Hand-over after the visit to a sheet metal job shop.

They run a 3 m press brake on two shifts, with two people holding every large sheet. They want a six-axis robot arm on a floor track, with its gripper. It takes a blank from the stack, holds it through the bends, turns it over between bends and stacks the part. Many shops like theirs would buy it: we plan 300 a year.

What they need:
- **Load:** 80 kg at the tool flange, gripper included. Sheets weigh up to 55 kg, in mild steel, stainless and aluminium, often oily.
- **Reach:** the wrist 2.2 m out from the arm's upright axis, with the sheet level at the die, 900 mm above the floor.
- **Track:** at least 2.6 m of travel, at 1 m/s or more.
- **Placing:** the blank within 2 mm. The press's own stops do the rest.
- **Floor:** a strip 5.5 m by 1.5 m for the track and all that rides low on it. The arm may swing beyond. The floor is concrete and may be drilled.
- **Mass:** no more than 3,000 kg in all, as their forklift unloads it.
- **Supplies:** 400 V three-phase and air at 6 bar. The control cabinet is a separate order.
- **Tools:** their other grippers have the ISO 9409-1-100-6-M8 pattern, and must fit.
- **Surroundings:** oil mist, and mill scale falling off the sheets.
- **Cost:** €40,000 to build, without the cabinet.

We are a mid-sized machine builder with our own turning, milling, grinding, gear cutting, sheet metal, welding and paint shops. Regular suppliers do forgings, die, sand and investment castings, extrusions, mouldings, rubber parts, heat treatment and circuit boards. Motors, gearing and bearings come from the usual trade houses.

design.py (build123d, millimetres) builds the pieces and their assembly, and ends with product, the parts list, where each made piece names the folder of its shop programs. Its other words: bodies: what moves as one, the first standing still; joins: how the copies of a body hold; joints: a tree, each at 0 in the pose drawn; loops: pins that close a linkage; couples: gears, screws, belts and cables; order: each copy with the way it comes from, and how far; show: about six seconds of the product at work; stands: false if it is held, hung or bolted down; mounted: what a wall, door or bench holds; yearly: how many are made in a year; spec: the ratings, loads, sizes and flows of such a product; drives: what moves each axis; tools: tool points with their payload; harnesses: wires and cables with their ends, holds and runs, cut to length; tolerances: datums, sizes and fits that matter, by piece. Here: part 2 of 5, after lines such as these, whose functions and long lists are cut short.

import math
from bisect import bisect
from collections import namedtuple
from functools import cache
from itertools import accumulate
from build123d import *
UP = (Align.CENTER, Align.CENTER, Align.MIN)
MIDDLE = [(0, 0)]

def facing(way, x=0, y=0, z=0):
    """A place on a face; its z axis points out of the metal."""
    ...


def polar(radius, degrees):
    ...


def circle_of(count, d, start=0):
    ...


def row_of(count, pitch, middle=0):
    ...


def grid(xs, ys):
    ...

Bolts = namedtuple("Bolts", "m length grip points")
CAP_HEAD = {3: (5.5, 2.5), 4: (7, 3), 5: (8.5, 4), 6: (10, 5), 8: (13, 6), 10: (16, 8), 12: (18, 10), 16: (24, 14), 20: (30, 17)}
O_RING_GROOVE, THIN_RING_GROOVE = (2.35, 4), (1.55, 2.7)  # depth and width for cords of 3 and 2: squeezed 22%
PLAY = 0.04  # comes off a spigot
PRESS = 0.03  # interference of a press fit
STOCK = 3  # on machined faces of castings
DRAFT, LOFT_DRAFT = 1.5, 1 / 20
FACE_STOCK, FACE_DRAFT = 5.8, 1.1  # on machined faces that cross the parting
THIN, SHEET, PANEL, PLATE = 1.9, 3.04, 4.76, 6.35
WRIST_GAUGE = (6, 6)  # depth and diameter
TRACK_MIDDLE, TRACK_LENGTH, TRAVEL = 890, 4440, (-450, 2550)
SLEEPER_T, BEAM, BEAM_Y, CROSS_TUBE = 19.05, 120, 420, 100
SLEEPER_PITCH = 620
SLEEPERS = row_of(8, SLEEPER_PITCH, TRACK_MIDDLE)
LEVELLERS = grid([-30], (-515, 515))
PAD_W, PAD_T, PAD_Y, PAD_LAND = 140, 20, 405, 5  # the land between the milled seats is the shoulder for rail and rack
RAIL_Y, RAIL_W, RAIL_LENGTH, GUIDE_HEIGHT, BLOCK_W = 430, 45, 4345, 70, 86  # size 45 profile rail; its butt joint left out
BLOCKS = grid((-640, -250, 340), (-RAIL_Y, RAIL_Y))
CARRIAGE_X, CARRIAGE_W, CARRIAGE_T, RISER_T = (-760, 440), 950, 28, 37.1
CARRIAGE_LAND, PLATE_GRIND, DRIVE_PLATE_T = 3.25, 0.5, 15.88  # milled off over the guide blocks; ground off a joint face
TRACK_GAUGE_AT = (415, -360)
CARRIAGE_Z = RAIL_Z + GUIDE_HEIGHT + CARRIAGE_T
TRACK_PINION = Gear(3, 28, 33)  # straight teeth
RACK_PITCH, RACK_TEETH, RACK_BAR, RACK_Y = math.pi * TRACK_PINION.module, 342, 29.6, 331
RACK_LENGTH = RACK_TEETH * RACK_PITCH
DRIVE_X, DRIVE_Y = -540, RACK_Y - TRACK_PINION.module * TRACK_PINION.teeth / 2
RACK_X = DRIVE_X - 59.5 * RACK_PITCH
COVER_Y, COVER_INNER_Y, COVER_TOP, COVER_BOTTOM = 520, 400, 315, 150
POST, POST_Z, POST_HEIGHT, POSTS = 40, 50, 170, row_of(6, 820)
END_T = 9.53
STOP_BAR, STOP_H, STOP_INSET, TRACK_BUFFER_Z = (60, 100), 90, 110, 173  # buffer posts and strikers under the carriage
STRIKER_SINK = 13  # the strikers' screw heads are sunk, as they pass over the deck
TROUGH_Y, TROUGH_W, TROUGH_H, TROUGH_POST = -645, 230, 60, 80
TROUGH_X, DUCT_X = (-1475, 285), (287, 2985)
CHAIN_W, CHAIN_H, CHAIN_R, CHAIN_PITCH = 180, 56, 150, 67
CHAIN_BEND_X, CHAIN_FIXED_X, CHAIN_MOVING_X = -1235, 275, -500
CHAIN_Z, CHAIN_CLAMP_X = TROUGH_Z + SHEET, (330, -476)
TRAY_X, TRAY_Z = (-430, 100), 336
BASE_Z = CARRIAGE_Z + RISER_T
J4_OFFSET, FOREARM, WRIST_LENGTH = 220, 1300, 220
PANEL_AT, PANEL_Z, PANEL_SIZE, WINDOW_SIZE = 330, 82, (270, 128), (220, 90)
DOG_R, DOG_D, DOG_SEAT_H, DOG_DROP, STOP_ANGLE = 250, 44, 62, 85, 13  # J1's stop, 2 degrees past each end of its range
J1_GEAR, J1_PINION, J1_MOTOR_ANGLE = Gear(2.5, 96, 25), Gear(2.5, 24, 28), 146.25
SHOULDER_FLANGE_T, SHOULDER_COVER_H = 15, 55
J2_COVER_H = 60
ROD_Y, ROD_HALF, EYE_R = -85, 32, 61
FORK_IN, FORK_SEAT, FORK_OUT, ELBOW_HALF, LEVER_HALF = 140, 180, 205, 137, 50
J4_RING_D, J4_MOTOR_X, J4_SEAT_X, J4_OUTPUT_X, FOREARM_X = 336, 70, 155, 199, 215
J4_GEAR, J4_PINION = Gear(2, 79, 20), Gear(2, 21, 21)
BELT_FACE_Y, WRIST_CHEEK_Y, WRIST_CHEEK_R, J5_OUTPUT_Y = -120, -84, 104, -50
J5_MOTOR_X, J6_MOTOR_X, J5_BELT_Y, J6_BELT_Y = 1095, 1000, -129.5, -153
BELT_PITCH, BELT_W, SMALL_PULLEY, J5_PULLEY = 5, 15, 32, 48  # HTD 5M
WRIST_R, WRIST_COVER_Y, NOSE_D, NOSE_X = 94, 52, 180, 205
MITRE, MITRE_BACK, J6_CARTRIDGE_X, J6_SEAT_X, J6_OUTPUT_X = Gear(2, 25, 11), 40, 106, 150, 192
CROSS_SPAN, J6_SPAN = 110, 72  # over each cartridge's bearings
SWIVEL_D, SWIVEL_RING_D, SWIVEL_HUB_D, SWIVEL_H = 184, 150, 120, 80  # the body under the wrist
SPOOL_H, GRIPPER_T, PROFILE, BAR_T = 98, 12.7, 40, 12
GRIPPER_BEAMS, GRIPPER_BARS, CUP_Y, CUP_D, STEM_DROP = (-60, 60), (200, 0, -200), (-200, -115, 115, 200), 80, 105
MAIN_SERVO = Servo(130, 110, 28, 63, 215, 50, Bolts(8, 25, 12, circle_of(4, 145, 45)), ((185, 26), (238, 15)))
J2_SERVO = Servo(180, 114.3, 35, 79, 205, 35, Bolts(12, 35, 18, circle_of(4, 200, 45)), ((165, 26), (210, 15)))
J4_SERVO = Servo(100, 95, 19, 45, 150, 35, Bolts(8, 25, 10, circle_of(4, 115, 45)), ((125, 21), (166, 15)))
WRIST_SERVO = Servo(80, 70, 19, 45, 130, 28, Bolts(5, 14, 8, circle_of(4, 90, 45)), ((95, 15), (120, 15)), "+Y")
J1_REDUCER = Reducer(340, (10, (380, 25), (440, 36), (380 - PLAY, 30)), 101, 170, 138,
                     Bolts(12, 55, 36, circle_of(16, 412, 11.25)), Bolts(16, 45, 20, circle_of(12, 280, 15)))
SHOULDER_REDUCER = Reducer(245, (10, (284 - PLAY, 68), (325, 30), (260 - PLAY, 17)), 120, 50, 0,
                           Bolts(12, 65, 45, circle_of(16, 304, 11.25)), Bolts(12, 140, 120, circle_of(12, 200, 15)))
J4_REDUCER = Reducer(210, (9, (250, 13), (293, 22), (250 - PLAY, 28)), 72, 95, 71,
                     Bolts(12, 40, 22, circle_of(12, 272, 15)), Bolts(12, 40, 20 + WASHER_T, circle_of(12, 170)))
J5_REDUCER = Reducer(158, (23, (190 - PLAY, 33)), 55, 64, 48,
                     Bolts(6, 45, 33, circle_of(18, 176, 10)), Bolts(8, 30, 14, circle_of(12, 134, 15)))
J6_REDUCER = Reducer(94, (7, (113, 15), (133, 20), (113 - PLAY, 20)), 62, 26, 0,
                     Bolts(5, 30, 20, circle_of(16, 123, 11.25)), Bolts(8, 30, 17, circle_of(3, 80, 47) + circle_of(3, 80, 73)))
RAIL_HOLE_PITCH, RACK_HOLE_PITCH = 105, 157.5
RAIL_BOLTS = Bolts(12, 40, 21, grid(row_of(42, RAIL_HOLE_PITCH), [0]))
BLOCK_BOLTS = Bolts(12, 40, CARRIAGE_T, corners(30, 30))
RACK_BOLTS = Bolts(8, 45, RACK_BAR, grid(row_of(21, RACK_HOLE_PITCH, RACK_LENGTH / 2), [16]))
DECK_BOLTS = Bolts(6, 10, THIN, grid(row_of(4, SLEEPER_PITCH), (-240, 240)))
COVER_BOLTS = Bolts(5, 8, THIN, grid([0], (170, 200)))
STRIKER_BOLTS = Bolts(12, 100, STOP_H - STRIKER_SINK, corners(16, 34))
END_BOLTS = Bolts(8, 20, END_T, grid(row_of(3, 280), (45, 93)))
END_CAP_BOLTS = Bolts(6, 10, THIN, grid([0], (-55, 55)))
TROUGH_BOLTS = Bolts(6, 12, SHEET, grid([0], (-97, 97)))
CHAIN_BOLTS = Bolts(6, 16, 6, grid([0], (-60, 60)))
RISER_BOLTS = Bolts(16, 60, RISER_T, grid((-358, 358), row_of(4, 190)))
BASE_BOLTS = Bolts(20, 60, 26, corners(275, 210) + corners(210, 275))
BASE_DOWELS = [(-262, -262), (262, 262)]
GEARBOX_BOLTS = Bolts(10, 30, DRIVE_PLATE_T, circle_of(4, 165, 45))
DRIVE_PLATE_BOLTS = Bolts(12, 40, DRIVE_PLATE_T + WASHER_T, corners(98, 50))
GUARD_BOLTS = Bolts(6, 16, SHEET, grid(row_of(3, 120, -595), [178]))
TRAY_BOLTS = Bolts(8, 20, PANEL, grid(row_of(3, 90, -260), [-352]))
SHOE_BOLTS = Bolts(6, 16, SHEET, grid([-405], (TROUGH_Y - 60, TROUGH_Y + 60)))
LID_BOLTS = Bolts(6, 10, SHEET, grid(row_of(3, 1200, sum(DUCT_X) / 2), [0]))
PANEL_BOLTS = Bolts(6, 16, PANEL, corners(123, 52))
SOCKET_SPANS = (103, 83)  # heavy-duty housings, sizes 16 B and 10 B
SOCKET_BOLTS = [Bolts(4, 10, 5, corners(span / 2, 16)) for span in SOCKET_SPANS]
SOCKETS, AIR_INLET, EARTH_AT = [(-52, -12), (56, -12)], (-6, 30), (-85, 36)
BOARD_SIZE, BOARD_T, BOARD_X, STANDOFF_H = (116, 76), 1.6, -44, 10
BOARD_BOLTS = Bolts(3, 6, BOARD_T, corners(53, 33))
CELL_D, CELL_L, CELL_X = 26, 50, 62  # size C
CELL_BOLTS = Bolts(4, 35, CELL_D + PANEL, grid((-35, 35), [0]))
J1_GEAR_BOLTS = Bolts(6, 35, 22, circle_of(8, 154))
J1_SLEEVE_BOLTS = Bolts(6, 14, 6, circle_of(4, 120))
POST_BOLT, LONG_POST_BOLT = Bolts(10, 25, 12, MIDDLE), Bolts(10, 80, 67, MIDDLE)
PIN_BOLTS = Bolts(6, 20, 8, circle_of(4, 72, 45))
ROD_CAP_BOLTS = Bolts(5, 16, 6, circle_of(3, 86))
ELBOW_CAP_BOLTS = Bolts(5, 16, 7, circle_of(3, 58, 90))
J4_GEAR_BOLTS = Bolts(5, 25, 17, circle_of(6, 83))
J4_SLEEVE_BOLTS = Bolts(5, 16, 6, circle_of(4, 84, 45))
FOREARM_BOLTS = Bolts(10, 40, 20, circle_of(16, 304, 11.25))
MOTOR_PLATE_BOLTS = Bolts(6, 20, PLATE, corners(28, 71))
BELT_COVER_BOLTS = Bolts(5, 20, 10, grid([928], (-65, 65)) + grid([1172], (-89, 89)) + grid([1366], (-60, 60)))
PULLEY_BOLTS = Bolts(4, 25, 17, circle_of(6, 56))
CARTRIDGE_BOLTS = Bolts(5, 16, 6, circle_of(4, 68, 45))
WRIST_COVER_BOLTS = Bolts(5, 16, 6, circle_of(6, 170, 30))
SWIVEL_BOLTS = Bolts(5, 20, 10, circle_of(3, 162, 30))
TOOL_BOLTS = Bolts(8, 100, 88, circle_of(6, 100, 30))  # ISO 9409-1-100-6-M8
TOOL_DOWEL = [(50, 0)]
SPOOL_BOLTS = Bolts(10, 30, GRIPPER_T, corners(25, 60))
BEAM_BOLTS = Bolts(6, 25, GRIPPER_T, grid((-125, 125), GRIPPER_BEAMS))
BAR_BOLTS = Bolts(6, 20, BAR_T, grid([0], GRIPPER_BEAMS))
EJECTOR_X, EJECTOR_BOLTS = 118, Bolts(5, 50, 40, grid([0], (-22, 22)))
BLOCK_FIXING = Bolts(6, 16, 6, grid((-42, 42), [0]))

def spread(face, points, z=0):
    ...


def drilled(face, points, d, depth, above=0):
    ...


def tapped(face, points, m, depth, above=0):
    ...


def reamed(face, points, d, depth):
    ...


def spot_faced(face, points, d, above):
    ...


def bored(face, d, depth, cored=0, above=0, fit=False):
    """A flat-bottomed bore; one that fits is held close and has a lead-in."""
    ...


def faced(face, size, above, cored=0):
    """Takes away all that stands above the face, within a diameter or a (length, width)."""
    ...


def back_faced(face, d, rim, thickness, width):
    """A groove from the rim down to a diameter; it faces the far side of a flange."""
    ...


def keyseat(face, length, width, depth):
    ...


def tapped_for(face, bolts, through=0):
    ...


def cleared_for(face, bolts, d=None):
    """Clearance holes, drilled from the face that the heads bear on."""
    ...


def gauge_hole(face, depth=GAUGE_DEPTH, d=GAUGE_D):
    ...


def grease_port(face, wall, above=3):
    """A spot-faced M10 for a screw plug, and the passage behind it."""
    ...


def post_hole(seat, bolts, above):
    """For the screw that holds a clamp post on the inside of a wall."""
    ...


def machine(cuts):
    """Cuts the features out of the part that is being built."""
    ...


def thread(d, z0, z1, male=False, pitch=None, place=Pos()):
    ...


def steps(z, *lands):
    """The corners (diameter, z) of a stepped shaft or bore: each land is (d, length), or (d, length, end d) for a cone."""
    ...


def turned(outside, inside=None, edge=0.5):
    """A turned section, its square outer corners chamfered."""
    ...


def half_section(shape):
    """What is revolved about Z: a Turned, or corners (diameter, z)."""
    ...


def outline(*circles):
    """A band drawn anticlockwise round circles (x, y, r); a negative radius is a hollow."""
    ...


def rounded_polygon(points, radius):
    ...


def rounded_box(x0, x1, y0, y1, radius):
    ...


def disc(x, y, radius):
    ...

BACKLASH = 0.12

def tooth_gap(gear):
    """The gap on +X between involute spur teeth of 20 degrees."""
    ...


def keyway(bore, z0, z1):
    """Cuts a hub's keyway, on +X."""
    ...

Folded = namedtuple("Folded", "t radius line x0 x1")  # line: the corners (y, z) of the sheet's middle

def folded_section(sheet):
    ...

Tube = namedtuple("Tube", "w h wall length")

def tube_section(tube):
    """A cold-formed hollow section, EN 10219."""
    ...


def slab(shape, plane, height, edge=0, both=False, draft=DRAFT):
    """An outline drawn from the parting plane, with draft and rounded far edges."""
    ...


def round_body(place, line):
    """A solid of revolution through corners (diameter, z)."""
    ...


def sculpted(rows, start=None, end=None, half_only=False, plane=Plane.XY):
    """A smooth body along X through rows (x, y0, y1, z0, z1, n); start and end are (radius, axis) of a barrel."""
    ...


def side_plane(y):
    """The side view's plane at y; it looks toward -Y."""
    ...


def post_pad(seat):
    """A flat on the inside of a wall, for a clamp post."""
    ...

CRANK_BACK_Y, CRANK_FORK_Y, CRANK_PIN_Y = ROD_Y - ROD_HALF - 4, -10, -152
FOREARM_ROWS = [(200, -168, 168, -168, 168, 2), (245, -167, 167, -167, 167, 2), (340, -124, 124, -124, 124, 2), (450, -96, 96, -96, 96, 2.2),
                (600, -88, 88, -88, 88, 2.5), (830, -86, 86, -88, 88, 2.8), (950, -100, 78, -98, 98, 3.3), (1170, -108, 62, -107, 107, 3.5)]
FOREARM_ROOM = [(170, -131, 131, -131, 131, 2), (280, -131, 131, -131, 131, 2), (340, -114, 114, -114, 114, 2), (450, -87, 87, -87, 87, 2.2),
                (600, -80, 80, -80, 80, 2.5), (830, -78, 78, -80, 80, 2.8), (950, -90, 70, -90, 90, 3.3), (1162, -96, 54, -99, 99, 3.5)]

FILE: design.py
BELT_CASE = [(835, -30, 25), (1030, 0, WRIST_CHEEK_R - 1), (FOREARM, 0, WRIST_CHEEK_R), (1030, 0, WRIST_CHEEK_R - 1), (835, 30, 25)]
BELT_FACE = facing("-Y", y=BELT_FACE_Y)
J5_SEAT = facing("+Y", FOREARM, J5_OUTPUT_Y - 56)
FOREARM_BLOCK_FACE = facing("+Y", 880, 88)
FOREARM_POSTS = [facing("+Y", 720, 72, 8), facing("+Y", 680, 71, -24)]
DRESS_PADS, DRESS_PAD_Z = (510, 820), 97  # on top, tapped for the clips of a tool's own hoses


@cache
def forearm_outside():
    with BuildPart() as case:
        extrude(Plane.XZ * outline(*BELT_CASE), amount=140, dir=(0, -1, 0))
        plan = rounded_polygon([(780, -65), (872, BELT_FACE_Y - 5), (1440, BELT_FACE_Y - 5), (1440, WRIST_CHEEK_Y),
                                (1185, WRIST_CHEEK_Y), (1080, -15), (780, -15)], 15)
        add(slab(plan, Plane.XY, 115, both=True), mode=Mode.INTERSECT)
    with BuildPart() as forearm:
        add(sculpted(FOREARM_ROWS, end=(107, "y")))
        add(slab(rounded_box(FOREARM_X - FACE_STOCK, 1300, -200, 200, 10), Plane.XY, 180, both=True, draft=FACE_DRAFT), mode=Mode.INTERSECT)
        add(case.part)
        add(slab(rounded_box(818, 942, 40, 91, 6), Plane.XY, 40, 4, both=True))
        add([slab(rounded_box(x - 12, x + 12, -24, 24, 8), Plane.XY.offset(DRESS_PAD_Z - 16), 16, 2) for x in DRESS_PADS])
    return forearm.part


@cache
def forearm_core():
    with BuildPart() as core:
        add(sculpted(FOREARM_ROOM, end=(99, "y")))
        add([post_pad(seat) for seat in FOREARM_POSTS], mode=Mode.SUBTRACT)
        extrude(side_plane(-50) * rounded_box(J6_MOTOR_X - 50, J5_MOTOR_X + 48, -61, 61, 10), amount=105, dir=(0, -1, 0))
        add(round_body(FOREARM_BLOCK_FACE, steps(-40, (52, 70))))
        add(round_body(J5_SEAT, steps(-50, (76, 53), (178, 3, 184), (184, 45))))
        with BuildSketch(Plane.YZ.offset(FOREARM_X + FOREARM_BOLTS.grip + STOCK)):
            with Locations(*circle_of(len(FOREARM_BOLTS.points), 316, 11.25)):
                Circle(16)
        extrude(amount=80)
    return core.part


FOREARM_CUTS = [
    faced(facing("-Y", 1130, BELT_FACE_Y), (570, 226), 6),
    bored(facing("-Y", FOREARM, BELT_FACE_Y), 84, 18, cored=72),
    *[tapped_for(BELT_FACE * Pos(x, 0, 0), MOTOR_PLATE_BOLTS) for x in (J5_MOTOR_X, J6_MOTOR_X)],
    tapped_for(BELT_FACE, BELT_COVER_BOLTS, through=14),
    faced(J5_SEAT * Pos(0, 0, 19), 214, 5, cored=180),
    bored(J5_SEAT * Pos(0, 0, 19), 190, 15, cored=180, fit=True),
    bored(J5_SEAT * Pos(0, 0, 4), 190, 4, cored=72),
    tapped_for(J5_SEAT, J5_REDUCER.case_bolts, through=14),
    faced(FOREARM_BLOCK_FACE, (136, 92), 4),
    tapped_for(FOREARM_BLOCK_FACE, BLOCK_FIXING, through=17),
    *[cut for seat in FOREARM_POSTS for cut in post_hole(seat, POST_BOLT, 5)],
    faced(facing("-X", FOREARM_X), J4_RING_D + 8, 6, cored=254),
    bored(facing("-X", FOREARM_X), 270, 6, cored=254, fit=True),
    cleared_for(facing("-X", FOREARM_X), FOREARM_BOLTS),
    back_faced(facing("-X", FOREARM_X), 287, J4_RING_D + 4, FOREARM_BOLTS.grip, 5),  # the screws' seats
]
FOREARM_JIG_CUTS = [gauge_hole(facing("+Z", FOREARM, -113, WRIST_CHEEK_R), *WRIST_GAUGE), tapped(facing("+Z", z=DRESS_PAD_Z), grid(DRESS_PADS, (-12, 12)), 6, 8)]


def make_forearm():
    with BuildPart() as forearm:
        add(forearm_outside())
        add(forearm_core(), mode=Mode.SUBTRACT)
        machine(FOREARM_CUTS + FOREARM_JIG_CUTS)
    return forearm.part


BELT_COVER_ROWS = [(872, -62, 62, -12, 12, 5), (915, -75, 75, -38, 38, 6), (985, -94, 94, -64, 64, 7), (1050, -102, 102, -69, 69, 8),
                   (1200, -102, 102, -69, 69, 8), (FOREARM + 103, -103, 103, -69, 69, 8)]
BELT_COVER_ROOM = [(881, -59, 59, -12, 12, 5), (917, -70, 70, -34, 34, 6), (986, -89, 89, -60, 60, 7), (1050, -97, 97, -65, 65, 8),
                   (1200, -97, 97, -65, 65, 8), (FOREARM + 98, -98, 98, -65, 65, 8)]
BLANK_FACE = Pos(925, 0, 37) * Rot(0, -24, 0)


@cache
def belt_cover_outside():
    return sculpted(BELT_COVER_ROWS, end=(103, "z"), half_only=True, plane=Plane.XY.offset(-STOCK))


@cache
def belt_cover_core():
    with BuildPart() as room:
        add(sculpted(BELT_COVER_ROOM, end=(98, "z"), half_only=True, plane=Plane.XY.offset(-STOCK - 1)))
        for x, y in BELT_COVER_BOLTS.points:
            boss = outline((x, y, 10), (x + (x - 1172) / 16, 1.3 * y, 15))
            add(slab(boss, Plane.XY.offset(-STOCK - 2), 80, draft=-DRAFT), mode=Mode.SUBTRACT)
    return room.part


BELT_COVER_CUTS = [
    faced(facing("-Z", 1135), (560, 226), STOCK + 1),
    spot_faced(facing("+Z", z=BELT_COVER_BOLTS.grip), BELT_COVER_BOLTS.points, 10, 58),
    cleared_for(facing("+Z", z=BELT_COVER_BOLTS.grip), BELT_COVER_BOLTS),
    bored(BLANK_FACE, 50, 12, above=6),
]


def make_belt_cover():
    with BuildPart() as cover:
        add(belt_cover_outside())
        add(belt_cover_core(), mode=Mode.SUBTRACT)
        machine(BELT_COVER_CUTS)
    return cover.part


@cache
def wrist_housing_outside():
    with BuildPart() as wrist:
        add(round_body(facing("+X"), steps(0, (NOSE_D, NOSE_X + 15))))
        add(slab(rounded_box(-20, NOSE_X + 5, -120, 120, 10), Plane.XZ, 100, both=True), mode=Mode.INTERSECT)
        for shoulder in (facing("-Y", y=-60), facing("+Y", y=WRIST_COVER_Y - 4)):
            add(round_body(shoulder, steps(0, (2 * WRIST_R - 20, 45, 2 * WRIST_R + 70))), mode=Mode.SUBTRACT)
        add(slab(disc(0, 0, WRIST_R), Plane.XZ, 67))
        add(slab(disc(0, 0, WRIST_R), Plane.XZ, WRIST_COVER_Y + STOCK).mirror(Plane.XZ))
    return wrist.part


@cache
def wrist_housing_core():
    with BuildPart() as core:
        add(round_body(facing("+Y"), steps(-105, (146, 52, 150), (48, 19), (142, 5, 152), (152, 80), (152, 45, 149))))
        add(round_body(facing("+X"), steps(0, (48, 109), (74, 22), (106, 22), (133, 85))))
    return core.part


J5_OUTPUT_FACE = facing("-Y", y=J5_OUTPUT_Y)
WRIST_COVER_FACE = facing("+Y", y=WRIST_COVER_Y)
CROSS_SEAT = facing("+Y", y=3 - MITRE_BACK)
J6_GREASE = [facing("-Y", 120, WRIST_CHEEK_Y + 7), facing("+Y", 180, NOSE_D / 2 - 1)]  # inlet behind the reducer, outlet in front of it
WRIST_HOUSING_CUTS = [
    faced(WRIST_COVER_FACE, 2 * WRIST_R + 4, 14, cored=146),
    bored(WRIST_COVER_FACE, 156, 9, cored=146, fit=True),
    tapped_for(WRIST_COVER_FACE, WRIST_COVER_BOLTS),
    spot_faced(facing("+Y", y=J5_OUTPUT_Y + J5_REDUCER.output_bolts.grip), J5_REDUCER.output_bolts.points, 15, 8),
    faced(facing("-Y", 100, WRIST_CHEEK_Y + 4), (100, 110), 11),
    faced(facing("-Y", y=-64), 2 * WRIST_R + 12, 17, cored=142),
    bored(facing("-Y", y=-64), J5_REDUCER.output_d, 14, cored=44, fit=True),
    bored(J5_OUTPUT_FACE, 56, 18, cored=44, fit=True),
    cleared_for(J5_OUTPUT_FACE, J5_REDUCER.output_bolts),
    tapped_for(J5_OUTPUT_FACE, CARTRIDGE_BOLTS, through=13),
    faced(CROSS_SEAT, 84, 5, cored=44),
    *grease_port(J6_GREASE[0], 41, above=4), *grease_port(J6_GREASE[1], 23),
    faced(facing("+X", NOSE_X), NOSE_D + 6, 6, cored=128),
    bored(facing("+X", NOSE_X), 140, NOSE_X - J6_SEAT_X, cored=102, fit=True),
    tapped_for(facing("+X", NOSE_X) * Rot(0, 0, 90), SWIVEL_BOLTS),
    bored(facing("+X", J6_SEAT_X), 113, 21, cored=70, fit=True),
    faced(facing("+X", J6_CARTRIDGE_X), 83, 23, cored=44),
    bored(facing("+X", J6_CARTRIDGE_X), 56, 36, cored=44, fit=True),
]
WRIST_HOUSING_JIG_CUTS = [tapped_for(facing("+X", J6_SEAT_X), J6_REDUCER.case_bolts), tapped_for(facing("+X", J6_CARTRIDGE_X), CARTRIDGE_BOLTS),
                          gauge_hole(facing("+Z", 0, -25, WRIST_R - 0.6), *WRIST_GAUGE),
                          gauge_hole(facing("-Y", NOSE_X - 12, -NOSE_D / 2), *WRIST_GAUGE)]  # J6's other gauge hole is the tool flange's dowel hole


def make_wrist_housing():
    with BuildPart() as wrist:
        add(wrist_housing_outside())
        add(wrist_housing_core(), mode=Mode.SUBTRACT)
        machine(WRIST_HOUSING_CUTS + WRIST_HOUSING_JIG_CUTS)
    return wrist.part


# ======== Turned pieces of the joints

def turned_piece(shape, cuts=()):
    with BuildPart() as piece:
        revolve(half_section(shape), Axis.Z)
        if cuts:
            machine(cuts)
    return piece.part


def set_screw_place(hub_d, z):
    """Where a set screw enters a hub, opposite the key."""
    return facing("-X", -hub_d / 2, 0, z)


def sealed_spigot(d, length, ring_at):
    """The lands of a spigot with the groove of a thin O-ring."""
    depth, width = THIN_RING_GROOVE
    return (d - PLAY, ring_at - width / 2), (d - 2 * depth, width), (d - PLAY, length - ring_at - width / 2)


SLEEVE_RING_AT, COVER_RING_AT, COVER_SPIGOT_L = 8, 3.5, 8
J1_SLEEVE = turned(steps(-6, (136, 6), *sealed_spigot(100, 196, SLEEVE_RING_AT)), steps(-6, (100, 4, 92), (92, 195), (92, 3, 96)))
J1_SLEEVE_CUTS = [cleared_for(facing("-Z", z=-6), J1_SLEEVE_BOLTS)]


def make_j1_cable_sleeve():
    return turned_piece(J1_SLEEVE, J1_SLEEVE_CUTS)


J4_SLEEVE = turned(steps(-6, (98, 6), *sealed_spigot(65, 140, SLEEVE_RING_AT)), steps(-6, (65, 3, 59), (59, 141), (59, 2, 62)))
J4_SLEEVE_CUTS = [cleared_for(facing("-Z", z=-6), J4_SLEEVE_BOLTS)]


def make_j4_cable_sleeve():
    return turned_piece(J4_SLEEVE, J4_SLEEVE_CUTS)


DOG = turned(steps(-DOG_SEAT_H, (DOG_D - PLAY, 14), (DOG_D - 6, 12), (DOG_D - PLAY, DOG_SEAT_H + DOG_DROP - 26)), edge=1)


def make_j1_stop_dog():
    return turned_piece(DOG)


def tip_d(gear):
    return gear.module * (gear.teeth + 2)


def spur_gear(gear, blank, cuts=(), keyed_bore=0):
    """Teeth from z = 0 up; a hub above them is smaller than their roots."""
    gap = tooth_gap(gear)
    with BuildPart() as wheel:
        revolve(half_section(blank), Axis.Z)
        if keyed_bore:
            keyway(keyed_bore, 0, blank.outside[-1][1])
        machine(cuts)
        with BuildSketch():
            with PolarLocations(0, gear.teeth):
                add(gap)
        extrude(amount=gear.width, mode=Mode.SUBTRACT, clean=False)
    return wheel.part


J1_GEAR_BLANK = turned(steps(0, (tip_d(J1_GEAR), J1_GEAR.width)), steps(0, (J1_REDUCER.input_d, 3), (J1_REDUCER.bore, 22)))
J1_GEAR_CUTS = [cleared_for(facing("+Z", z=J1_GEAR.width), J1_GEAR_BOLTS)]


def make_j1_centre_gear():
    return spur_gear(J1_GEAR, J1_GEAR_BLANK, J1_GEAR_CUTS)


# Each pinion is keyed, and clamped against its shaft's shoulder by a washer and a screw in the shaft's end (DIN 332 D)
MOTOR_SHOULDER, GEARBOX_SHOULDER = 4.5, 30  # from the flange's face
SHAFT_BOLTS = {19: Bolts(8, 20, 2, MIDDLE), 28: Bolts(10, 25, 3, MIDDLE), 35: Bolts(12, 30, 4, MIDDLE), 40: Bolts(16, 40, 5, MIDDLE)}
J1_PINION_L = MAIN_SERVO.shaft_l - MOTOR_SHOULDER + 1
J1_PINION_BLANK = turned(steps(0, (tip_d(J1_PINION), J1_PINION.width), (48, J1_PINION_L - J1_PINION.width)), steps(0, (MAIN_SERVO.shaft_d, J1_PINION_L)))


def make_j1_pinion():
    return spur_gear(J1_PINION, J1_PINION_BLANK, keyed_bore=MAIN_SERVO.shaft_d)


J4_GEAR_BLANK = turned(steps(0, (tip_d(J4_GEAR), J4_GEAR.width)), steps(0, (J4_REDUCER.input_d, 3), (J4_REDUCER.bore, 17)))
J4_GEAR_CUTS = [cleared_for(facing("+Z", z=J4_GEAR.width), J4_GEAR_BOLTS)]


def make_j4_centre_gear():
    return spur_gear(J4_GEAR, J4_GEAR_BLANK, J4_GEAR_CUTS)


J4_PINION_L, J4_PINION_RECESS = 51.5, 10.5
J4_PINION_BLANK = turned(steps(0, (tip_d(J4_PINION), J4_PINION.width), (35, J4_PINION_L - J4_PINION.width)),
                         steps(0, (26, J4_PINION_RECESS), (J4_SERVO.shaft_d, J4_PINION_L - J4_PINION_RECESS)))


def make_j4_pinion():
    return spur_gear(J4_PINION, J4_PINION_BLANK, keyed_bore=J4_SERVO.shaft_d)


GEARBOX_SHAFT_D, GEARBOX_SHAFT_L, TRACK_PINION_L = 40, 112, 83
TRACK_PINION_BLANK = turned(steps(0, (tip_d(TRACK_PINION), TRACK_PINION.width), (64, TRACK_PINION_L - TRACK_PINION.width)),
                            steps(0, (GEARBOX_SHAFT_D, TRACK_PINION_L)))


def make_track_pinion():
    return spur_gear(TRACK_PINION, TRACK_PINION_BLANK, keyed_bore=GEARBOX_SHAFT_D)


def motor_cover(servo, height, top_d):
    """It closes a shoulder reducer and carries its motor."""
    return turned(steps(0, (325, SHOULDER_FLANGE_T), (282, 14), (282, height - SHOULDER_FLANGE_T - 14, top_d)),
                  steps(0, (260, 19), (240, 7, 226), (226, 6, 170), (servo.spigot, height - 32)), edge=1)


def grease_ports(servo):
    return circle_of(2, servo.flange + 30)


def motor_cover_cuts(servo, height):
    """The motor's holes are blind, so that no grease passes them."""
    top = facing("+Z", z=height)
    return [cleared_for(facing("+Z", z=SHOULDER_FLANGE_T), SHOULDER_REDUCER.case_bolts._replace(grip=SHOULDER_FLANGE_T)),
            tapped_for(top, servo.bolts), tapped(top, grease_ports(servo), 10, height - 23)]


SHOULDER_COVER, SHOULDER_COVER_CUTS = motor_cover(MAIN_SERVO, SHOULDER_COVER_H, 204), motor_cover_cuts(MAIN_SERVO, SHOULDER_COVER_H)
J2_COVER, J2_COVER_CUTS = motor_cover(J2_SERVO, J2_COVER_H, 250), motor_cover_cuts(J2_SERVO, J2_COVER_H)


def make_shoulder_cover():
    return turned_piece(SHOULDER_COVER, SHOULDER_COVER_CUTS)


def make_j2_cover():
    return turned_piece(J2_COVER, J2_COVER_CUTS)


def rod_pin(shank, seat):
    """Head, shank in the casting, seat of two bearings 32008 and a spacer, relief, thread for a KM7 nut."""
    return turned(steps(-8, (90, 8), (49.97, shank), (39.99, seat), (32, 3), (35, 11)))


CRANK_PIN_SHANK, LEVER_PIN_SHANK = ROD_Y - 24 - CRANK_PIN_Y, LEVER_HALF - STOCK - ROD_Y - 24
CRANK_SPACER_L, LEVER_SPACER_L = 51, 10
CRANK_PIN, LEVER_PIN_SHAPE = rod_pin(CRANK_PIN_SHANK, 44 + CRANK_SPACER_L), rod_pin(LEVER_PIN_SHANK, 44 + LEVER_SPACER_L)
PIN_CUTS = [cleared_for(facing("-Z", z=-8), PIN_BOLTS)]


def pin_thread(pin):
    end = pin.outside[-1][1]
    return thread(35, end, end - 11, male=True, pitch=1.5)


def make_crank_pin():
    return turned_piece(CRANK_PIN, PIN_CUTS)


def make_lever_pin():
    return turned_piece(LEVER_PIN_SHAPE, PIN_CUTS)


CRANK_SPACER = turned(steps(0, (49.97, CRANK_SPACER_L)), steps(0, (40, CRANK_SPACER_L)))
LEVER_SPACER = turned(steps(0, (49.97, LEVER_SPACER_L)), steps(0, (40, LEVER_SPACER_L)))


def make_crank_spacer():
    return turned_piece(CRANK_SPACER)


def make_lever_spacer():
    return turned_piece(LEVER_SPACER)


ROD_CAP = turned(steps(0, (100, 6), (72, 11)), steps(0, (60, 14), (0, 3)), edge=1)
ROD_CAP_CUTS = [cleared_for(facing("+Z", z=6), ROD_CAP_BOLTS)]


def make_rod_cap():
    return turned_piece(ROD_CAP, ROD_CAP_CUTS)


JOURNAL_Y, JOURNAL_L, JOURNAL_WEB = ELBOW_HALF - 32, 91, 55
JOURNAL = turned(steps(0, (64.99, 22), (79.97, 47), (71, 4), (75, 18)), steps(0, (22, JOURNAL_WEB), (44, JOURNAL_L - JOURNAL_WEB)))
JOURNAL_THREAD = thread(75, JOURNAL_L, JOURNAL_L - 18, male=True, pitch=2)  # for a KM15 nut
JOURNAL_CUTS = [tapped_for(facing("+Z", z=JOURNAL_L), ELBOW_CAP_BOLTS)]


def make_elbow_journal():
    return turned_piece(JOURNAL, JOURNAL_CUTS)


ELBOW_CAP = turned(steps(-12, (122, 19)), steps(-12, (106, 12), (0, 7)), edge=1.5)
ELBOW_CAP_CUTS = [cleared_for(facing("+Z", z=7), ELBOW_CAP_BOLTS)]


def make_elbow_cap():
    return turned_piece(ELBOW_CAP, ELBOW_CAP_CUTS)


FOREARM_FLANGE = turned(steps(-37, (J4_RING_D, 53), (270 - PLAY, 4)),
                        steps(-37, (300, 31), (J4_REDUCER.output_d, 6), (84, O_RING_GROOVE[0]), (65, 20 - O_RING_GROOVE[0])))
FOREARM_FLANGE_CUTS = [cleared_for(facing("+Z", z=20), J4_REDUCER.output_bolts),
                       tapped_for(facing("+Z", z=20), J4_SLEEVE_BOLTS),
                       tapped_for(facing("+Z", z=FOREARM_X - J4_OUTPUT_X), FOREARM_BOLTS, through=22),
                       gauge_hole(facing("+Y", 0, J4_RING_D / 2, 5))]


def make_forearm_flange():
    return turned_piece(FOREARM_FLANGE, FOREARM_FLANGE_CUTS)


def cartridge_bore(span):
    """Seats of two bearings 6002."""
    return steps(0, (32 - PRESS / 3, 9), (27, span - 18), (32 - PRESS / 3, 9))


CROSS_CARTRIDGE = turned(steps(-9, (80, 6), (56 - PLAY, 12), (44, CROSS_SPAN - 9)), steps(-9, (36, 9)) + cartridge_bore(CROSS_SPAN))
CROSS_CARTRIDGE_CUTS = [cleared_for(facing("-Z", z=-9), CARTRIDGE_BOLTS)]
J6_CARTRIDGE = turned(steps(0, (44, 40), (56 - PLAY, J6_SPAN - 46), (80, 6)), cartridge_bore(J6_SPAN))
J6_CARTRIDGE_CUTS = [cleared_for(facing("+Z", z=J6_SPAN), CARTRIDGE_BOLTS)]


def make_cross_cartridge():
    return turned_piece(CROSS_CARTRIDGE, CROSS_CARTRIDGE_CUTS)


def make_j6_cartridge():
    return turned_piece(J6_CARTRIDGE, J6_CARTRIDGE_CUTS)


WRIST_JOURNAL = 14.99


def wrist_shaft(span):
    return turned(steps(-20, (WRIST_JOURNAL, 29), (19, span - 18), (WRIST_JOURNAL, 37)))


def shaft_keys(span):
    return [facing("+X", 7.5, 0, z) * Rot(0, 0, 90) for z in (-10, span + 15)]


CROSS_SHAFT, J6_SHAFT = wrist_shaft(CROSS_SPAN), wrist_shaft(J6_SPAN)
CROSS_SHAFT_CUTS = [keyseat(place, 14, 5, 3) for place in shaft_keys(CROSS_SPAN)]
J6_SHAFT_CUTS = [keyseat(place, 14, 5, 3) for place in shaft_keys(J6_SPAN)]


def make_cross_shaft():
    return turned_piece(CROSS_SHAFT, CROSS_SHAFT_CUTS)


def make_j6_input_shaft():
    return turned_piece(J6_SHAFT, J6_SHAFT_CUTS)


def pulley_d(teeth):
    """Outside diameter of an HTD 5M pulley."""
    return round(teeth * BELT_PITCH / math.pi - 1.14, 2)


GROOVE_R, GROOVE_DEPTH, TIP_R, TIP_OFFSET = 1.56, 2.16, 0.48, 2.06  # HTD 5M groove, ISO 13050


def pulley_section(teeth):
    """Round-bottomed grooves whose flanks open by 6 degrees, between rounded tips."""
    rim, step = pulley_d(teeth) / 2, 360 / teeth
    tip = math.degrees(math.asin(TIP_OFFSET / (rim - TIP_R)))
    tooth = [(rim - GROOVE_DEPTH + GROOVE_R, 0, -GROOVE_R), (rim - TIP_R, tip, TIP_R), (rim - TIP_R, step - tip, TIP_R)]
    return outline(*[(*polar(at, k * step + angle), r) for k in range(teeth) for at, angle, r in tooth])


J5_PULLEY_W = 22
J5_PULLEY_BORE = steps(0, (J5_REDUCER.input_d + 1, 0.5, J5_REDUCER.input_d), (J5_REDUCER.input_d, 4.5), (J5_REDUCER.bore, 17))
J5_PULLEY_CUTS = [cleared_for(facing("+Z", z=J5_PULLEY_W), PULLEY_BOLTS)]


def make_j5_pulley():
    section = pulley_section(J5_PULLEY)
    with BuildPart() as pulley:
        extrude(section, amount=J5_PULLEY_W, dir=(0, 0, 1))
        add(round_body(Pos(), J5_PULLEY_BORE), mode=Mode.SUBTRACT)
        machine(J5_PULLEY_CUTS)
    return pulley.part


WRIST_COVER = turned(steps(-COVER_SPIGOT_L, *sealed_spigot(156, COVER_SPIGOT_L, COVER_RING_AT), (184, 6), (156, 8, 110)),
                     steps(-COVER_SPIGOT_L, (140, COVER_SPIGOT_L + 4, 100), (0, 10)), edge=0.3)
WRIST_GREASE = [(-30, 0), (30, 0)]
WRIST_COVER_CUTS = [cleared_for(facing("+Z", z=6), WRIST_COVER_BOLTS), tapped(facing("+Z", z=14), WRIST_GREASE, 10, 14)]


def make_wrist_cover():
    return turned_piece(WRIST_COVER, WRIST_COVER_CUTS)


FLANGE_T = WRIST_LENGTH - J6_OUTPUT_X
TOOL_FLANGE = turned(steps(-5, (110, 20), (125, 13)), steps(-5, (J6_REDUCER.output_d, 5), (0, FLANGE_T - 6), (63, 6)), edge=1)  # ISO 9409-1-100-6-M8
TOOL_FLANGE_CUTS = [spot_faced(facing("+Z", z=17), J6_REDUCER.output_bolts.points, 14, FLANGE_T - 17),
                    cleared_for(facing("+Z", z=17), J6_REDUCER.output_bolts),
                    tapped_for(facing("+Z", z=FLANGE_T), TOOL_BOLTS),
                    reamed(facing("+Z", z=FLANGE_T), TOOL_DOWEL, 8, 12)]


def make_tool_flange():
    return turned_piece(TOOL_FLANGE, TOOL_FLANGE_CUTS)


# ======== Flat pieces of the arm

def plate(shape, thickness, holes=(), cuts=()):
    """A cut plate on z = 0: holes are (points, d), cut with the outline; cuts are drilled afterwards."""
    with BuildPart() as piece:
        with BuildSketch():
            add(shape)
            for points, d in holes:
                with Locations(*points):
                    Circle(d / 2, mode=Mode.SUBTRACT)
        extrude(amount=thickness)
        if cuts:
            machine(cuts)
    return piece.part


CONNECTOR_PANEL_CUTS = [tapped_for(facing("+Z", *at, PANEL), bolts, through=PANEL) for at, bolts in zip(SOCKETS, SOCKET_BOLTS)]


def make_connector_panel():
    with BuildSketch() as panel:
        RectangleRounded(*PANEL_SIZE, 6)
        for at, span in zip(SOCKETS, SOCKET_SPANS):
            with Locations(at):
                RectangleRounded(span - 17, 36, 2, mode=Mode.SUBTRACT)
    return plate(panel.sketch, PANEL, [(PANEL_BOLTS.points, 7), ([AIR_INLET], 16.5)], CONNECTOR_PANEL_CUTS)


BATTERY_PANEL_CUTS = [tapped_for(facing("+Z", BOARD_X, 0, PANEL), BOARD_BOLTS, through=PANEL),
                      tapped_for(facing("+Z", CELL_X, 0, PANEL), CELL_BOLTS, through=PANEL)]


def make_battery_panel():
    with BuildSketch() as panel:
        RectangleRounded(*PANEL_SIZE, 6)
    return plate(panel.sketch, PANEL, [(PANEL_BOLTS.points, 7)], BATTERY_PANEL_CUTS)


def make_panel_gasket():  # 2 thick, squeezed 20%
    with BuildSketch() as frame:
        RectangleRounded(*PANEL_SIZE, 6)
        RectangleRounded(*WINDOW_SIZE, 12, mode=Mode.SUBTRACT)
    return plate(frame.sketch, 2, [(PANEL_BOLTS.points, 7)])


def make_cell_clamp():
    return plate(rounded_box(-43, 43, -12, 12, 3), PANEL, [(CELL_BOLTS.points, 5)])


def make_encoder_board():
    with BuildSketch() as board:
        Rectangle(*BOARD_SIZE)
    return plate(board.sketch, BOARD_T, [(BOARD_BOLTS.points, 3.2)])


MOTOR_PLATE_CUTS = [tapped_for(facing("+Z", z=PLATE), WRIST_SERVO.bolts, through=PLATE)]


def make_motor_plate():  # its slots set the belt's tension
    with BuildSketch() as blank:
        RectangleRounded(86, 162, 8)
        with Locations(*MOTOR_PLATE_BOLTS.points):
            SlotOverall(11, 6.6, mode=Mode.SUBTRACT)
    return plate(blank.sketch, PLATE, [(MIDDLE, WRIST_SERVO.spigot + 0.5)], MOTOR_PLATE_CUTS)


# ======== Gripper

SPOOL = turned(steps(-SPOOL_H, (160, SPOOL_H - SWIVEL_H), (63 - PLAY, 5)), steps(-SPOOL_H, (45, SPOOL_H - SWIVEL_H + 5)), edge=1)  # ISO 9409-1-100-6-M8
TOOL_SCREW_SEAT = facing("-Z", z=-TOOL_BOLTS.grip)
SPOOL_CUTS = [spot_faced(TOOL_SCREW_SEAT, TOOL_BOLTS.points, 15, SPOOL_H - TOOL_BOLTS.grip),
              cleared_for(TOOL_SCREW_SEAT, TOOL_BOLTS._replace(grip=TOOL_BOLTS.grip - SWIVEL_H)),
              tapped_for(facing("-Z", z=-SPOOL_H), SPOOL_BOLTS, through=SPOOL_H - SWIVEL_H), reamed(facing("+Z", z=-SWIVEL_H), TOOL_DOWEL, 8, 12)]


def make_gripper_spool():
    return turned_piece(SPOOL, SPOOL_CUTS)


QUARTER = Rot(0, 0, 90)
GRIPPER_PLATE_CUTS = [cleared_for(facing("+Z", z=GRIPPER_T) * QUARTER, SPOOL_BOLTS),
                      cleared_for(facing("+Z", z=GRIPPER_T), BEAM_BOLTS),
                      tapped_for(facing("+Z", EJECTOR_X, 0, GRIPPER_T), EJECTOR_BOLTS, through=GRIPPER_T)]


def make_gripper_plate():
    return plate(rounded_box(-155, 155, -90, 90, 15), GRIPPER_T, [(MIDDLE, 45)], GRIPPER_PLATE_CUTS)


GRIPPER_BEAM_L = 480
T_SLOT = [(20, -20), (20, -4.1), (15.5, -4.1), (15.5, -10), (12.5, -10), (6.5, -4), (6.5, 4), (12.5, 10), (15.5, 10), (15.5, 4.1), (20, 4.1)]
PROFILE_OUTLINE = [(c * x - s * y, s * x + c * y) for c, s in ((1, 0), (0, 1), (-1, 0), (0, -1)) for x, y in T_SLOT]  # 40 x 40, slot 8


def make_gripper_beam():
    with BuildPart() as beam:
        with BuildSketch(Plane.YZ):
            Polygon(*PROFILE_OUTLINE)
        extrude(amount=GRIPPER_BEAM_L / 2, both=True)
    return beam.part


CUP_BAR_L = 2 * CUP_Y[-1] + 40
CUP_BAR_CUTS = [cleared_for(facing("+Z", z=BAR_T), BAR_BOLTS), drilled(facing("+Z", z=BAR_T), grid([0], CUP_Y), 16.5, BAR_T + 1)]


def make_cup_bar():
    with BuildSketch() as bar:
        Rectangle(PROFILE, CUP_BAR_L)
    return plate(bar.sketch, BAR_T, cuts=CUP_BAR_CUTS)


# ======== Track

def sawn_tube(tube, cuts=()):
    """A hollow section along Z, about its middle."""
    with BuildPart() as piece:
        extrude(tube_section(tube), amount=tube.length / 2, both=True)
        if cuts:
            machine(cuts)
    return piece.part


BEAM_TUBE = Tube(BEAM, BEAM, 8, TRACK_LENGTH)


def make_track_beam():
    return sawn_tube(BEAM_TUBE)

CROSS_TUBE_SIZE = Tube(CROSS_TUBE, CROSS_TUBE, 6, 2 * BEAM_Y - BEAM)
CROSS_TUBE_CUTS = [tapped(facing("+Y", y=CROSS_TUBE / 2), grid([0], (-240, 240)), DECK_BOLTS.m, 9)]
END_TUBE_SIZE = CROSS_TUBE_SIZE._replace(wall=8)
END_TUBE_CUTS = [CROSS_TUBE_CUTS[0]._replace(depth=11),
                 tapped_for(facing("+X", CROSS_TUBE / 2, -SLEEPER_T - CROSS_TUBE / 2) * Rot(0, 0, -90), END_BOLTS, through=8)]


def make_cross_tube():
    return sawn_tube(CROSS_TUBE_SIZE, CROSS_TUBE_CUTS)


def make_end_tube():
    return sawn_tube(END_TUBE_SIZE, END_TUBE_CUTS)


POST_TUBE = Tube(POST, POST, 5, POST_HEIGHT)
POST_CUTS = [tapped_for(facing("-Y", 0, -POST / 2, -POST_Z - POST_HEIGHT / 2), COVER_BOLTS, through=POST_TUBE.wall)]


def make_cover_post():
    return sawn_tube(POST_TUBE, POST_CUTS)


TROUGH_TUBE = Tube(60, TROUGH_POST, 6, TROUGH_W - 10)
TROUGH_POST_CUTS = [tapped_for(facing("+Y", y=TROUGH_POST / 2), TROUGH_BOLTS, through=TROUGH_TUBE.wall)]


def make_trough_post():
    return sawn_tube(TROUGH_TUBE, TROUGH_POST_CUTS)


SLEEPER_CUTS = [tapped(facing("+Z", z=SLEEPER_T), LEVELLERS, 16, 24)]


def make_sleeper():  # two holes for M20 floor anchors
    return plate(rounded_box(-75, 75, -745, 560, 10), SLEEPER_T, [(grid([35], (-515, 515)), 24)], SLEEPER_CUTS)


PAD_L = 21 * RAIL_HOLE_PITCH  # two lengths to a beam: the bed is moved along the mill's table between them
PAD_XS = row_of(2, PAD_L, TRACK_MIDDLE)
RACK_HOLE_SHIFT = (RACK_X + RACK_LENGTH / 2 - PAD_XS[0]) % RACK_HOLE_PITCH - RACK_HOLE_PITCH / 2
PAD_HOLES = tapped_for(facing("+Z", 0, RAIL_Y - PAD_Y), RAIL_BOLTS._replace(points=grid(row_of(21, RAIL_HOLE_PITCH), [0])), through=PAD_T)
RAIL_PAD_CUTS = [PAD_HOLES, gauge_hole(facing("+Z", PAD_XS[0] - TRACK_GAUGE_AT[0], -TRACK_GAUGE_AT[1] - PAD_Y, PAD_LAND))]
RACK_PAD_CUTS = [PAD_HOLES, tapped_for(facing("+Z", RACK_HOLE_SHIFT, RACK_Y - PAD_Y + RACK_BOLTS.points[0][1]),
                                       RACK_BOLTS._replace(points=grid(row_of(14, RACK_HOLE_PITCH), [0])), through=PAD_T)]


def guide_seat(face, length, shoulder_y, width, depth):
    """A seat along X that runs out at both ends and on the side away from its shoulder."""
    return faced(face * Pos(0, shoulder_y + width / 2), (length + 24, abs(width)), depth)


RAIL_SEAT = guide_seat(Pos(), PAD_L, RAIL_Y - RAIL_W / 2 - PAD_Y, 72, PAD_LAND)
RACK_SEAT = guide_seat(Pos(), PAD_L, RACK_Y - TRACK_PINION.module + RACK_BAR - PAD_Y, -28, PAD_LAND)


def guide_pad(cuts):
    with BuildPart() as pad:
        with Locations((0, 0, -PAD_T)):
            Box(PAD_L, PAD_W, PAD_T + PAD_LAND, align=UP)
        machine(cuts)
    return pad.part


def make_rail_pad():  # its seat is milled, and its holes are drilled, on the welded bed
    return guide_pad([RAIL_SEAT, *RAIL_PAD_CUTS])


def make_rack_pad():
    return guide_pad([RAIL_SEAT, RACK_SEAT, *RACK_PAD_CUTS])


RACK_CUTS = [cleared_for(facing("+Z", z=RACK_BAR), RACK_BOLTS, 10)]


def make_rack():  # its pitch line lies on y = 0
    module, lean = TRACK_PINION.module, math.tan(math.radians(20))
    half_gap = (RACK_PITCH / 2 + BACKLASH) / 2
    with BuildSketch() as bar:
        with Locations((0, -module)):
            Rectangle(RACK_LENGTH, RACK_BAR, align=Align.MIN)
        with Locations(*[(k * RACK_PITCH, 0) for k in range(RACK_TEETH + 1)]):
            Polygon(*[(side * (half_gap - y * lean), y) for side, y in ((-1, -module), (1, -module), (1, 1.25 * module), (-1, 1.25 * module))],
                    align=None, mode=Mode.SUBTRACT)
    return plate(bar.sketch, RACK_BAR, cuts=RACK_CUTS)


CARRIAGE_TOP = facing("+Z", z=CARRIAGE_T)
CARRIAGE_CLAMP_AT = (-660, -120)
STRIKERS = grid((CARRIAGE_X[0] + STOP_INSET, CARRIAGE_X[1] - STOP_INSET), [0])
OILER_AT = (-700, RACK_Y)
CARRIAGE_FULL_T = CARRIAGE_T + CARRIAGE_LAND
CARRIAGE_CUTS = [*[cleared_for(CARRIAGE_TOP * Pos(x, y), BLOCK_BOLTS._replace(grip=CARRIAGE_FULL_T)) for x, y in BLOCKS],
                 tapped_for(CARRIAGE_TOP * Pos(DRIVE_X, DRIVE_Y), DRIVE_PLATE_BOLTS, through=CARRIAGE_FULL_T),
                 tapped_for(CARRIAGE_TOP, RISER_BOLTS, through=CARRIAGE_FULL_T),
                 tapped_for(CARRIAGE_TOP, GUARD_BOLTS, through=CARRIAGE_FULL_T),
                 *[tapped_for(face, STRIKER_BOLTS, through=CARRIAGE_FULL_T) for face in spread(CARRIAGE_TOP, STRIKERS)],
                 tapped(CARRIAGE_TOP, [CARRIAGE_CLAMP_AT], 10, 35), tapped(CARRIAGE_TOP, [OILER_AT], 16, 36),
                 gauge_hole(CARRIAGE_TOP * Pos(*TRACK_GAUGE_AT), 33)]
# The blocks on the rack's side lie against their shoulder; the others have 3 to spare and follow their rail
BLOCK_SEATS = [guide_seat(facing("-Z", sum(CARRIAGE_X) / 2), CARRIAGE_X[1] - CARRIAGE_X[0], side * (RAIL_Y - BLOCK_W / 2 - spare), side * 96, CARRIAGE_LAND)
               for side, spare in ((-1, 0), (1, 3))]


def carriage_blank(stock=0):
    with BuildSketch() as blank:
        add(rounded_box(*CARRIAGE_X, -CARRIAGE_W / 2, CARRIAGE_W / 2, 20))
        RectangleRounded(440, 440, 120, mode=Mode.SUBTRACT)
        with Locations((DRIVE_X, DRIVE_Y)):
            RectangleRounded(150, 150, 12, mode=Mode.SUBTRACT)
    return Pos(0, 0, -CARRIAGE_LAND) * plate(blank.sketch, CARRIAGE_FULL_T + stock)


def make_carriage_plate():
    with BuildPart() as carriage:
        add(carriage_blank())
        machine(BLOCK_SEATS + CARRIAGE_CUTS)
    return carriage.part


DRIVE_PLATE_TOP = facing("+Z", z=DRIVE_PLATE_T)
DRIVE_PLATE_CUTS = [bored(DRIVE_PLATE_TOP, 130, DRIVE_PLATE_T + 0.5, cored=120, fit=True), cleared_for(DRIVE_PLATE_TOP, GEARBOX_BOLTS)]


def drive_plate(cuts=()):  # its slots set the pinion's backlash, and it lifts off with the gearbox
    with BuildSketch() as blank:
        RectangleRounded(242, 158, 8)
        with Locations(*DRIVE_PLATE_BOLTS.points):
            SlotOverall(18, 14, rotation=90, mode=Mode.SUBTRACT)
    return plate(blank.sketch, DRIVE_PLATE_T, [(MIDDLE, 124)], cuts)


def make_drive_plate():
    return drive_plate(DRIVE_PLATE_CUTS)


RISER_TOP = facing("+Z", z=RISER_T)
RISER_CUTS = [cleared_for(RISER_TOP, RISER_BOLTS), tapped_for(RISER_TOP, BASE_BOLTS, through=RISER_T),
              reamed(RISER_TOP, BASE_DOWELS, 16, 20), tapped_for(RISER_TOP, TRAY_BOLTS)]


def riser_outline():
    return rounded_box(-390, 390, -380, 380, 20)


def make_riser_plate():  # ground on both faces; it is the floor of the base
    return plate(riser_outline(), RISER_T, cuts=RISER_CUTS)


TRACK_BUFFER_FACE = facing("-X", -STOP_BAR[0] / 2, 0, TRACK_BUFFER_Z - SLEEPER_T - CROSS_TUBE)
BUFFER_POST_CUTS = [tapped(TRACK_BUFFER_FACE, MIDDLE, 12, 39)]
STRIKER_SEAT = facing("+Z", z=STRIKER_BOLTS.grip)
STRIKER_CUTS = [spot_faced(STRIKER_SEAT, STRIKER_BOLTS.points, 20, STRIKER_SINK), cleared_for(STRIKER_SEAT, STRIKER_BOLTS)]


def stop_block(cuts):
    with BuildPart() as block:
        Box(*STOP_BAR, STOP_H, align=UP)
        machine(cuts)
    return block.part


def make_buffer_post():
    return stop_block(BUFFER_POST_CUTS)


def make_striker():
    return stop_block(STRIKER_CUTS)


END_CAP_AT = [(side * (COVER_Y - 72), (COVER_TOP + COVER_BOTTOM) / 2) for side in (-1, 1)]
END_PLATE_CUTS = [tapped_for(facing("+Z", x, y, END_T), END_CAP_BOLTS, through=END_T) for x, y in END_CAP_AT]


def make_end_plate():
    return plate(rounded_box(-COVER_Y, COVER_Y, 24, COVER_TOP - 2, 5), END_T, [(END_BOLTS.points, 9.6)], END_PLATE_CUTS)


def make_cover_end_cap():
    half = (COVER_TOP - COVER_BOTTOM) / 2
    return plate(rounded_box(-74, 74, -half, half, 4), THIN, [(END_CAP_BOLTS.points, 7)])


def make_deck_sheet():
    half = TRACK_LENGTH / 4 - 1
    side = [(DECK_SHIFT + x, y) for x, y in ((half, 320), (-half, 320), (-half, 62), (92 - half, 62))]  # notched for the buffer post
    return plate(rounded_polygon([*side, *[(x, -y) for x, y in side[::-1]]], 4), THIN, [(DECK_BOLTS.points, 8)])


DECK_SHIFT = 2 * SLEEPER_PITCH - TRACK_LENGTH / 4


def folded_piece(sheet, holes=()):
    """Sheet folded along X; holes are (face, points, d)."""
    with BuildPart() as piece:
        extrude(folded_section(sheet), amount=sheet.x1 - sheet.x0, dir=(1, 0, 0))
        for face, points, d in holes:
            with Locations(*spread(face, points)):
                Cylinder(d / 2, 3 * sheet.t, mode=Mode.SUBTRACT)
    return piece.part


RAIL_COVER = Folded(THIN, 2, [(-COVER_Y - THIN / 2, COVER_BOTTOM), (-COVER_Y - THIN / 2, COVER_TOP - THIN / 2),
                              (-COVER_INNER_Y, COVER_TOP - THIN / 2), (-COVER_INNER_Y, COVER_TOP - 41)], 1 - TRACK_LENGTH / 2, TRACK_LENGTH / 2 - 1)


def make_rail_cover():
    return folded_piece(RAIL_COVER, [(facing("-Y", x, -COVER_Y), COVER_BOLTS.points, 6.5) for x in POSTS])


def channel(x_range):
    half = (TROUGH_W - SHEET) / 2
    return Folded(SHEET, 4, [(-half, TROUGH_H), (-half, SHEET / 2), (half, SHEET / 2), (half, TROUGH_H)], *x_range)


CHAIN_TROUGH, CABLE_DUCT = channel(TROUGH_X), channel(DUCT_X)
CLINCH_HOLE = 8.75
LID_SCREW_FACE = facing("-Y", 0, -TROUGH_W / 2, TROUGH_H - 16)


def make_chain_trough():
    return folded_piece(CHAIN_TROUGH, [*[(Pos(x, 0), TROUGH_BOLTS.points, 8) for x in SLEEPERS[:3]], (Pos(CHAIN_FIXED_X - 20, 0), CHAIN_BOLTS.points, 7)])


def make_cable_duct():
    return folded_piece(CABLE_DUCT, [*[(Pos(x, 0), TROUGH_BOLTS.points, 8) for x in SLEEPERS[3:7]], (Pos(CHAIN_CLAMP_X[0], 0), MIDDLE, 11),
                                     (LID_SCREW_FACE, LID_BOLTS.points, CLINCH_HOLE)])


LID_Z, LID_Y = TROUGH_H + 6, (-(TROUGH_W + SHEET) / 2, TROUGH_W / 2 + 2.5)
DUCT_LID = Folded(SHEET, 4, [(LID_Y[0], LID_Z - 34), (LID_Y[0], LID_Z), (LID_Y[1], LID_Z), (LID_Y[1], LID_Z - 34)], *DUCT_X)


def make_duct_lid():
    return folded_piece(DUCT_LID, [(LID_SCREW_FACE, LID_BOLTS.points, 7.5)])


TRAY_LIP = 60
CABLE_TRAY = Folded(PANEL, 5, [(-755, TRAY_Z + TRAY_LIP), (-755, TRAY_Z - PANEL / 2), (-378, TRAY_Z - PANEL / 2),
                               (-378, BASE_Z + PANEL / 2), (-338, BASE_Z + PANEL / 2)], *TRAY_X)


def make_cable_tray():
    return folded_piece(CABLE_TRAY, [(Pos(0, 0, BASE_Z), TRAY_BOLTS.points, 9), (Pos(0, 0, TRAY_Z), SHOE_BOLTS.points, 7)])


def make_tray_end():
    return plate(rounded_box(-746, -470, 0, TRAY_LIP, 2), SHEET)


SHOE_Z = CHAIN_Z + 2 * CHAIN_R
CHAIN_SHOE = Folded(SHEET, 4, [(385, TRAY_Z + SHEET / 2), (445, TRAY_Z + SHEET / 2), (445, SHOE_Z - SHEET / 2), (570, SHOE_Z - SHEET / 2)],
                    TROUGH_Y - 95, TROUGH_Y + 95)


def make_chain_shoe():
    across = QUARTER.inverse()
    return folded_piece(CHAIN_SHOE, [(across * Pos(0, 0, TRAY_Z), SHOE_BOLTS.points, 7),
                                     (across * Pos(CHAIN_MOVING_X - 20, TROUGH_Y, SHOE_Z), CHAIN_BOLTS.points, 7),
                                     (across * Pos(CHAIN_CLAMP_X[1], TROUGH_Y, SHOE_Z), MIDDLE, 11)])


GUARD_Y, GUARD_TOP = 205, 572
MOTOR_GUARD = Folded(SHEET, 4, [(160, CARRIAGE_Z + SHEET / 2), (GUARD_Y, CARRIAGE_Z + SHEET / 2), (GUARD_Y, GUARD_TOP),
                                (375, GUARD_TOP), (375, GUARD_TOP - 45)], -960, -440)


def make_motor_guard():
    with BuildPart() as guard:
        add(folded_piece(MOTOR_GUARD, [(Pos(0, 0, CARRIAGE_Z), GUARD_BOLTS.points, 7)]))
        with BuildSketch(side_plane(GUARD_Y + SHEET)):
            Polygon((-961, GUARD_TOP - 45), (-961, 240), (-745, 240), (-745, 385), align=None)
            with Locations(*grid(row_of(3, 95, -595), [465])):
                SlotOverall(120, 16, rotation=90)
        extrude(amount=60, mode=Mode.SUBTRACT)
    return guard.part


# ======== Standard parts

def ring(bore, outside, width):
    return turned_piece(turned(steps(0, (outside, width)), steps(0, (bore, width)), edge=0))


def hexagon(across_flats):
    with BuildSketch() as shape:
        RegularPolygon(across_flats / 2, 6, major_radius=False)
    return shape.sketch


@cache
def cap_screw(m, length):  # ISO 4762
    head, key = CAP_HEAD[m]
    with BuildPart() as screw:
        revolve(half_section(turned(steps(-length, (m, length), (head, m)), edge=0)), Axis.Z)
        extrude(Plane.XY.offset(m) * hexagon(key), amount=-0.55 * m, mode=Mode.SUBTRACT)
    return screw.part


@cache
def button_screw(m, length):  # ISO 7380
    with BuildPart() as screw:
        revolve(half_section(turned(steps(-length, (m, length), (1.75 * m, 0.15 * m), (1.75 * m, 0.4 * m, m)), edge=0)), Axis.Z)
        extrude(Plane.XY.offset(0.55 * m) * hexagon(m - 2), amount=-0.35 * m, mode=Mode.SUBTRACT)
    return screw.part


def set_screw(m, length):  # ISO 4026
    with BuildPart() as screw:
        revolve(half_section(turned(steps(-length, (0.7 * m, 0.15 * m, m), (m, length - 0.15 * m)), edge=0)), Axis.Z)
        extrude(hexagon(m / 2), amount=-0.4 * m, mode=Mode.SUBTRACT)
    return screw.part


def nut(m, across_flats, height):
    return plate(hexagon(across_flats), height, [(MIDDLE, m)])


def hexagon_screw(m, length, across_flats, head):  # ISO 4017
    with BuildPart() as screw:
        extrude(hexagon(across_flats), amount=head)
        extrude(disc(0, 0, m / 2), amount=-length)
    return screw.part


def make_lid_nut():  # self-clinching
    return turned_piece(turned(steps(-0.9, (CLINCH_HOLE, 0.9), (11, 4)), steps(-0.9, (LID_BOLTS.m, 4.9)), edge=0))


def make_grease_plug():
    with BuildPart() as plug:
        revolve(half_section(turned(steps(-10, (10, 10), (14, 3)), edge=0)), Axis.Z)
        extrude(Plane.XY.offset(3) * hexagon(5), amount=-5, mode=Mode.SUBTRACT)
    return plug.part


def lock_nut(m, outside, height):  # DIN 981
    with BuildSketch() as rim:
        Circle(outside / 2)
        with PolarLocations(outside / 2, 4):
            Rectangle(5, 6, mode=Mode.SUBTRACT)
    return plate(rim.sketch, height, [(MIDDLE, m)])


def dowel(d, length):  # ISO 2338
    return turned_piece(turned(steps(0, (d, length))))


def make_diamond_pin():
    """Its upper half bears only along Y."""
    with BuildPart() as pin:
        revolve(half_section(turned(steps(0, (16 + PRESS, 20), (16 - 2 * PLAY, 20)))), Axis.Z)
        with BuildSketch(Plane.XY.offset(20)):
            Circle(10)
            Polygon((5, 0), (0, 9.4), (-5, 0), (0, -9.4), mode=Mode.SUBTRACT)
        extrude(amount=20, mode=Mode.SUBTRACT)
    return pin.part


TIE_ROD_L = 384


def make_tie_rod():
    return turned_piece(turned(steps(-TIE_ROD_L, (20, TIE_ROD_L))))


def make_tie_rod_nut():  # ISO 7040 M20: its nylon insert keeps the elbow bearings' setting
    with BuildPart() as lock:
        add(nut(20, 30, 18))
        with Locations((0, 0, 18)):
            Cone(14, 12, 6, align=UP)
        Hole(10)
    return lock.part
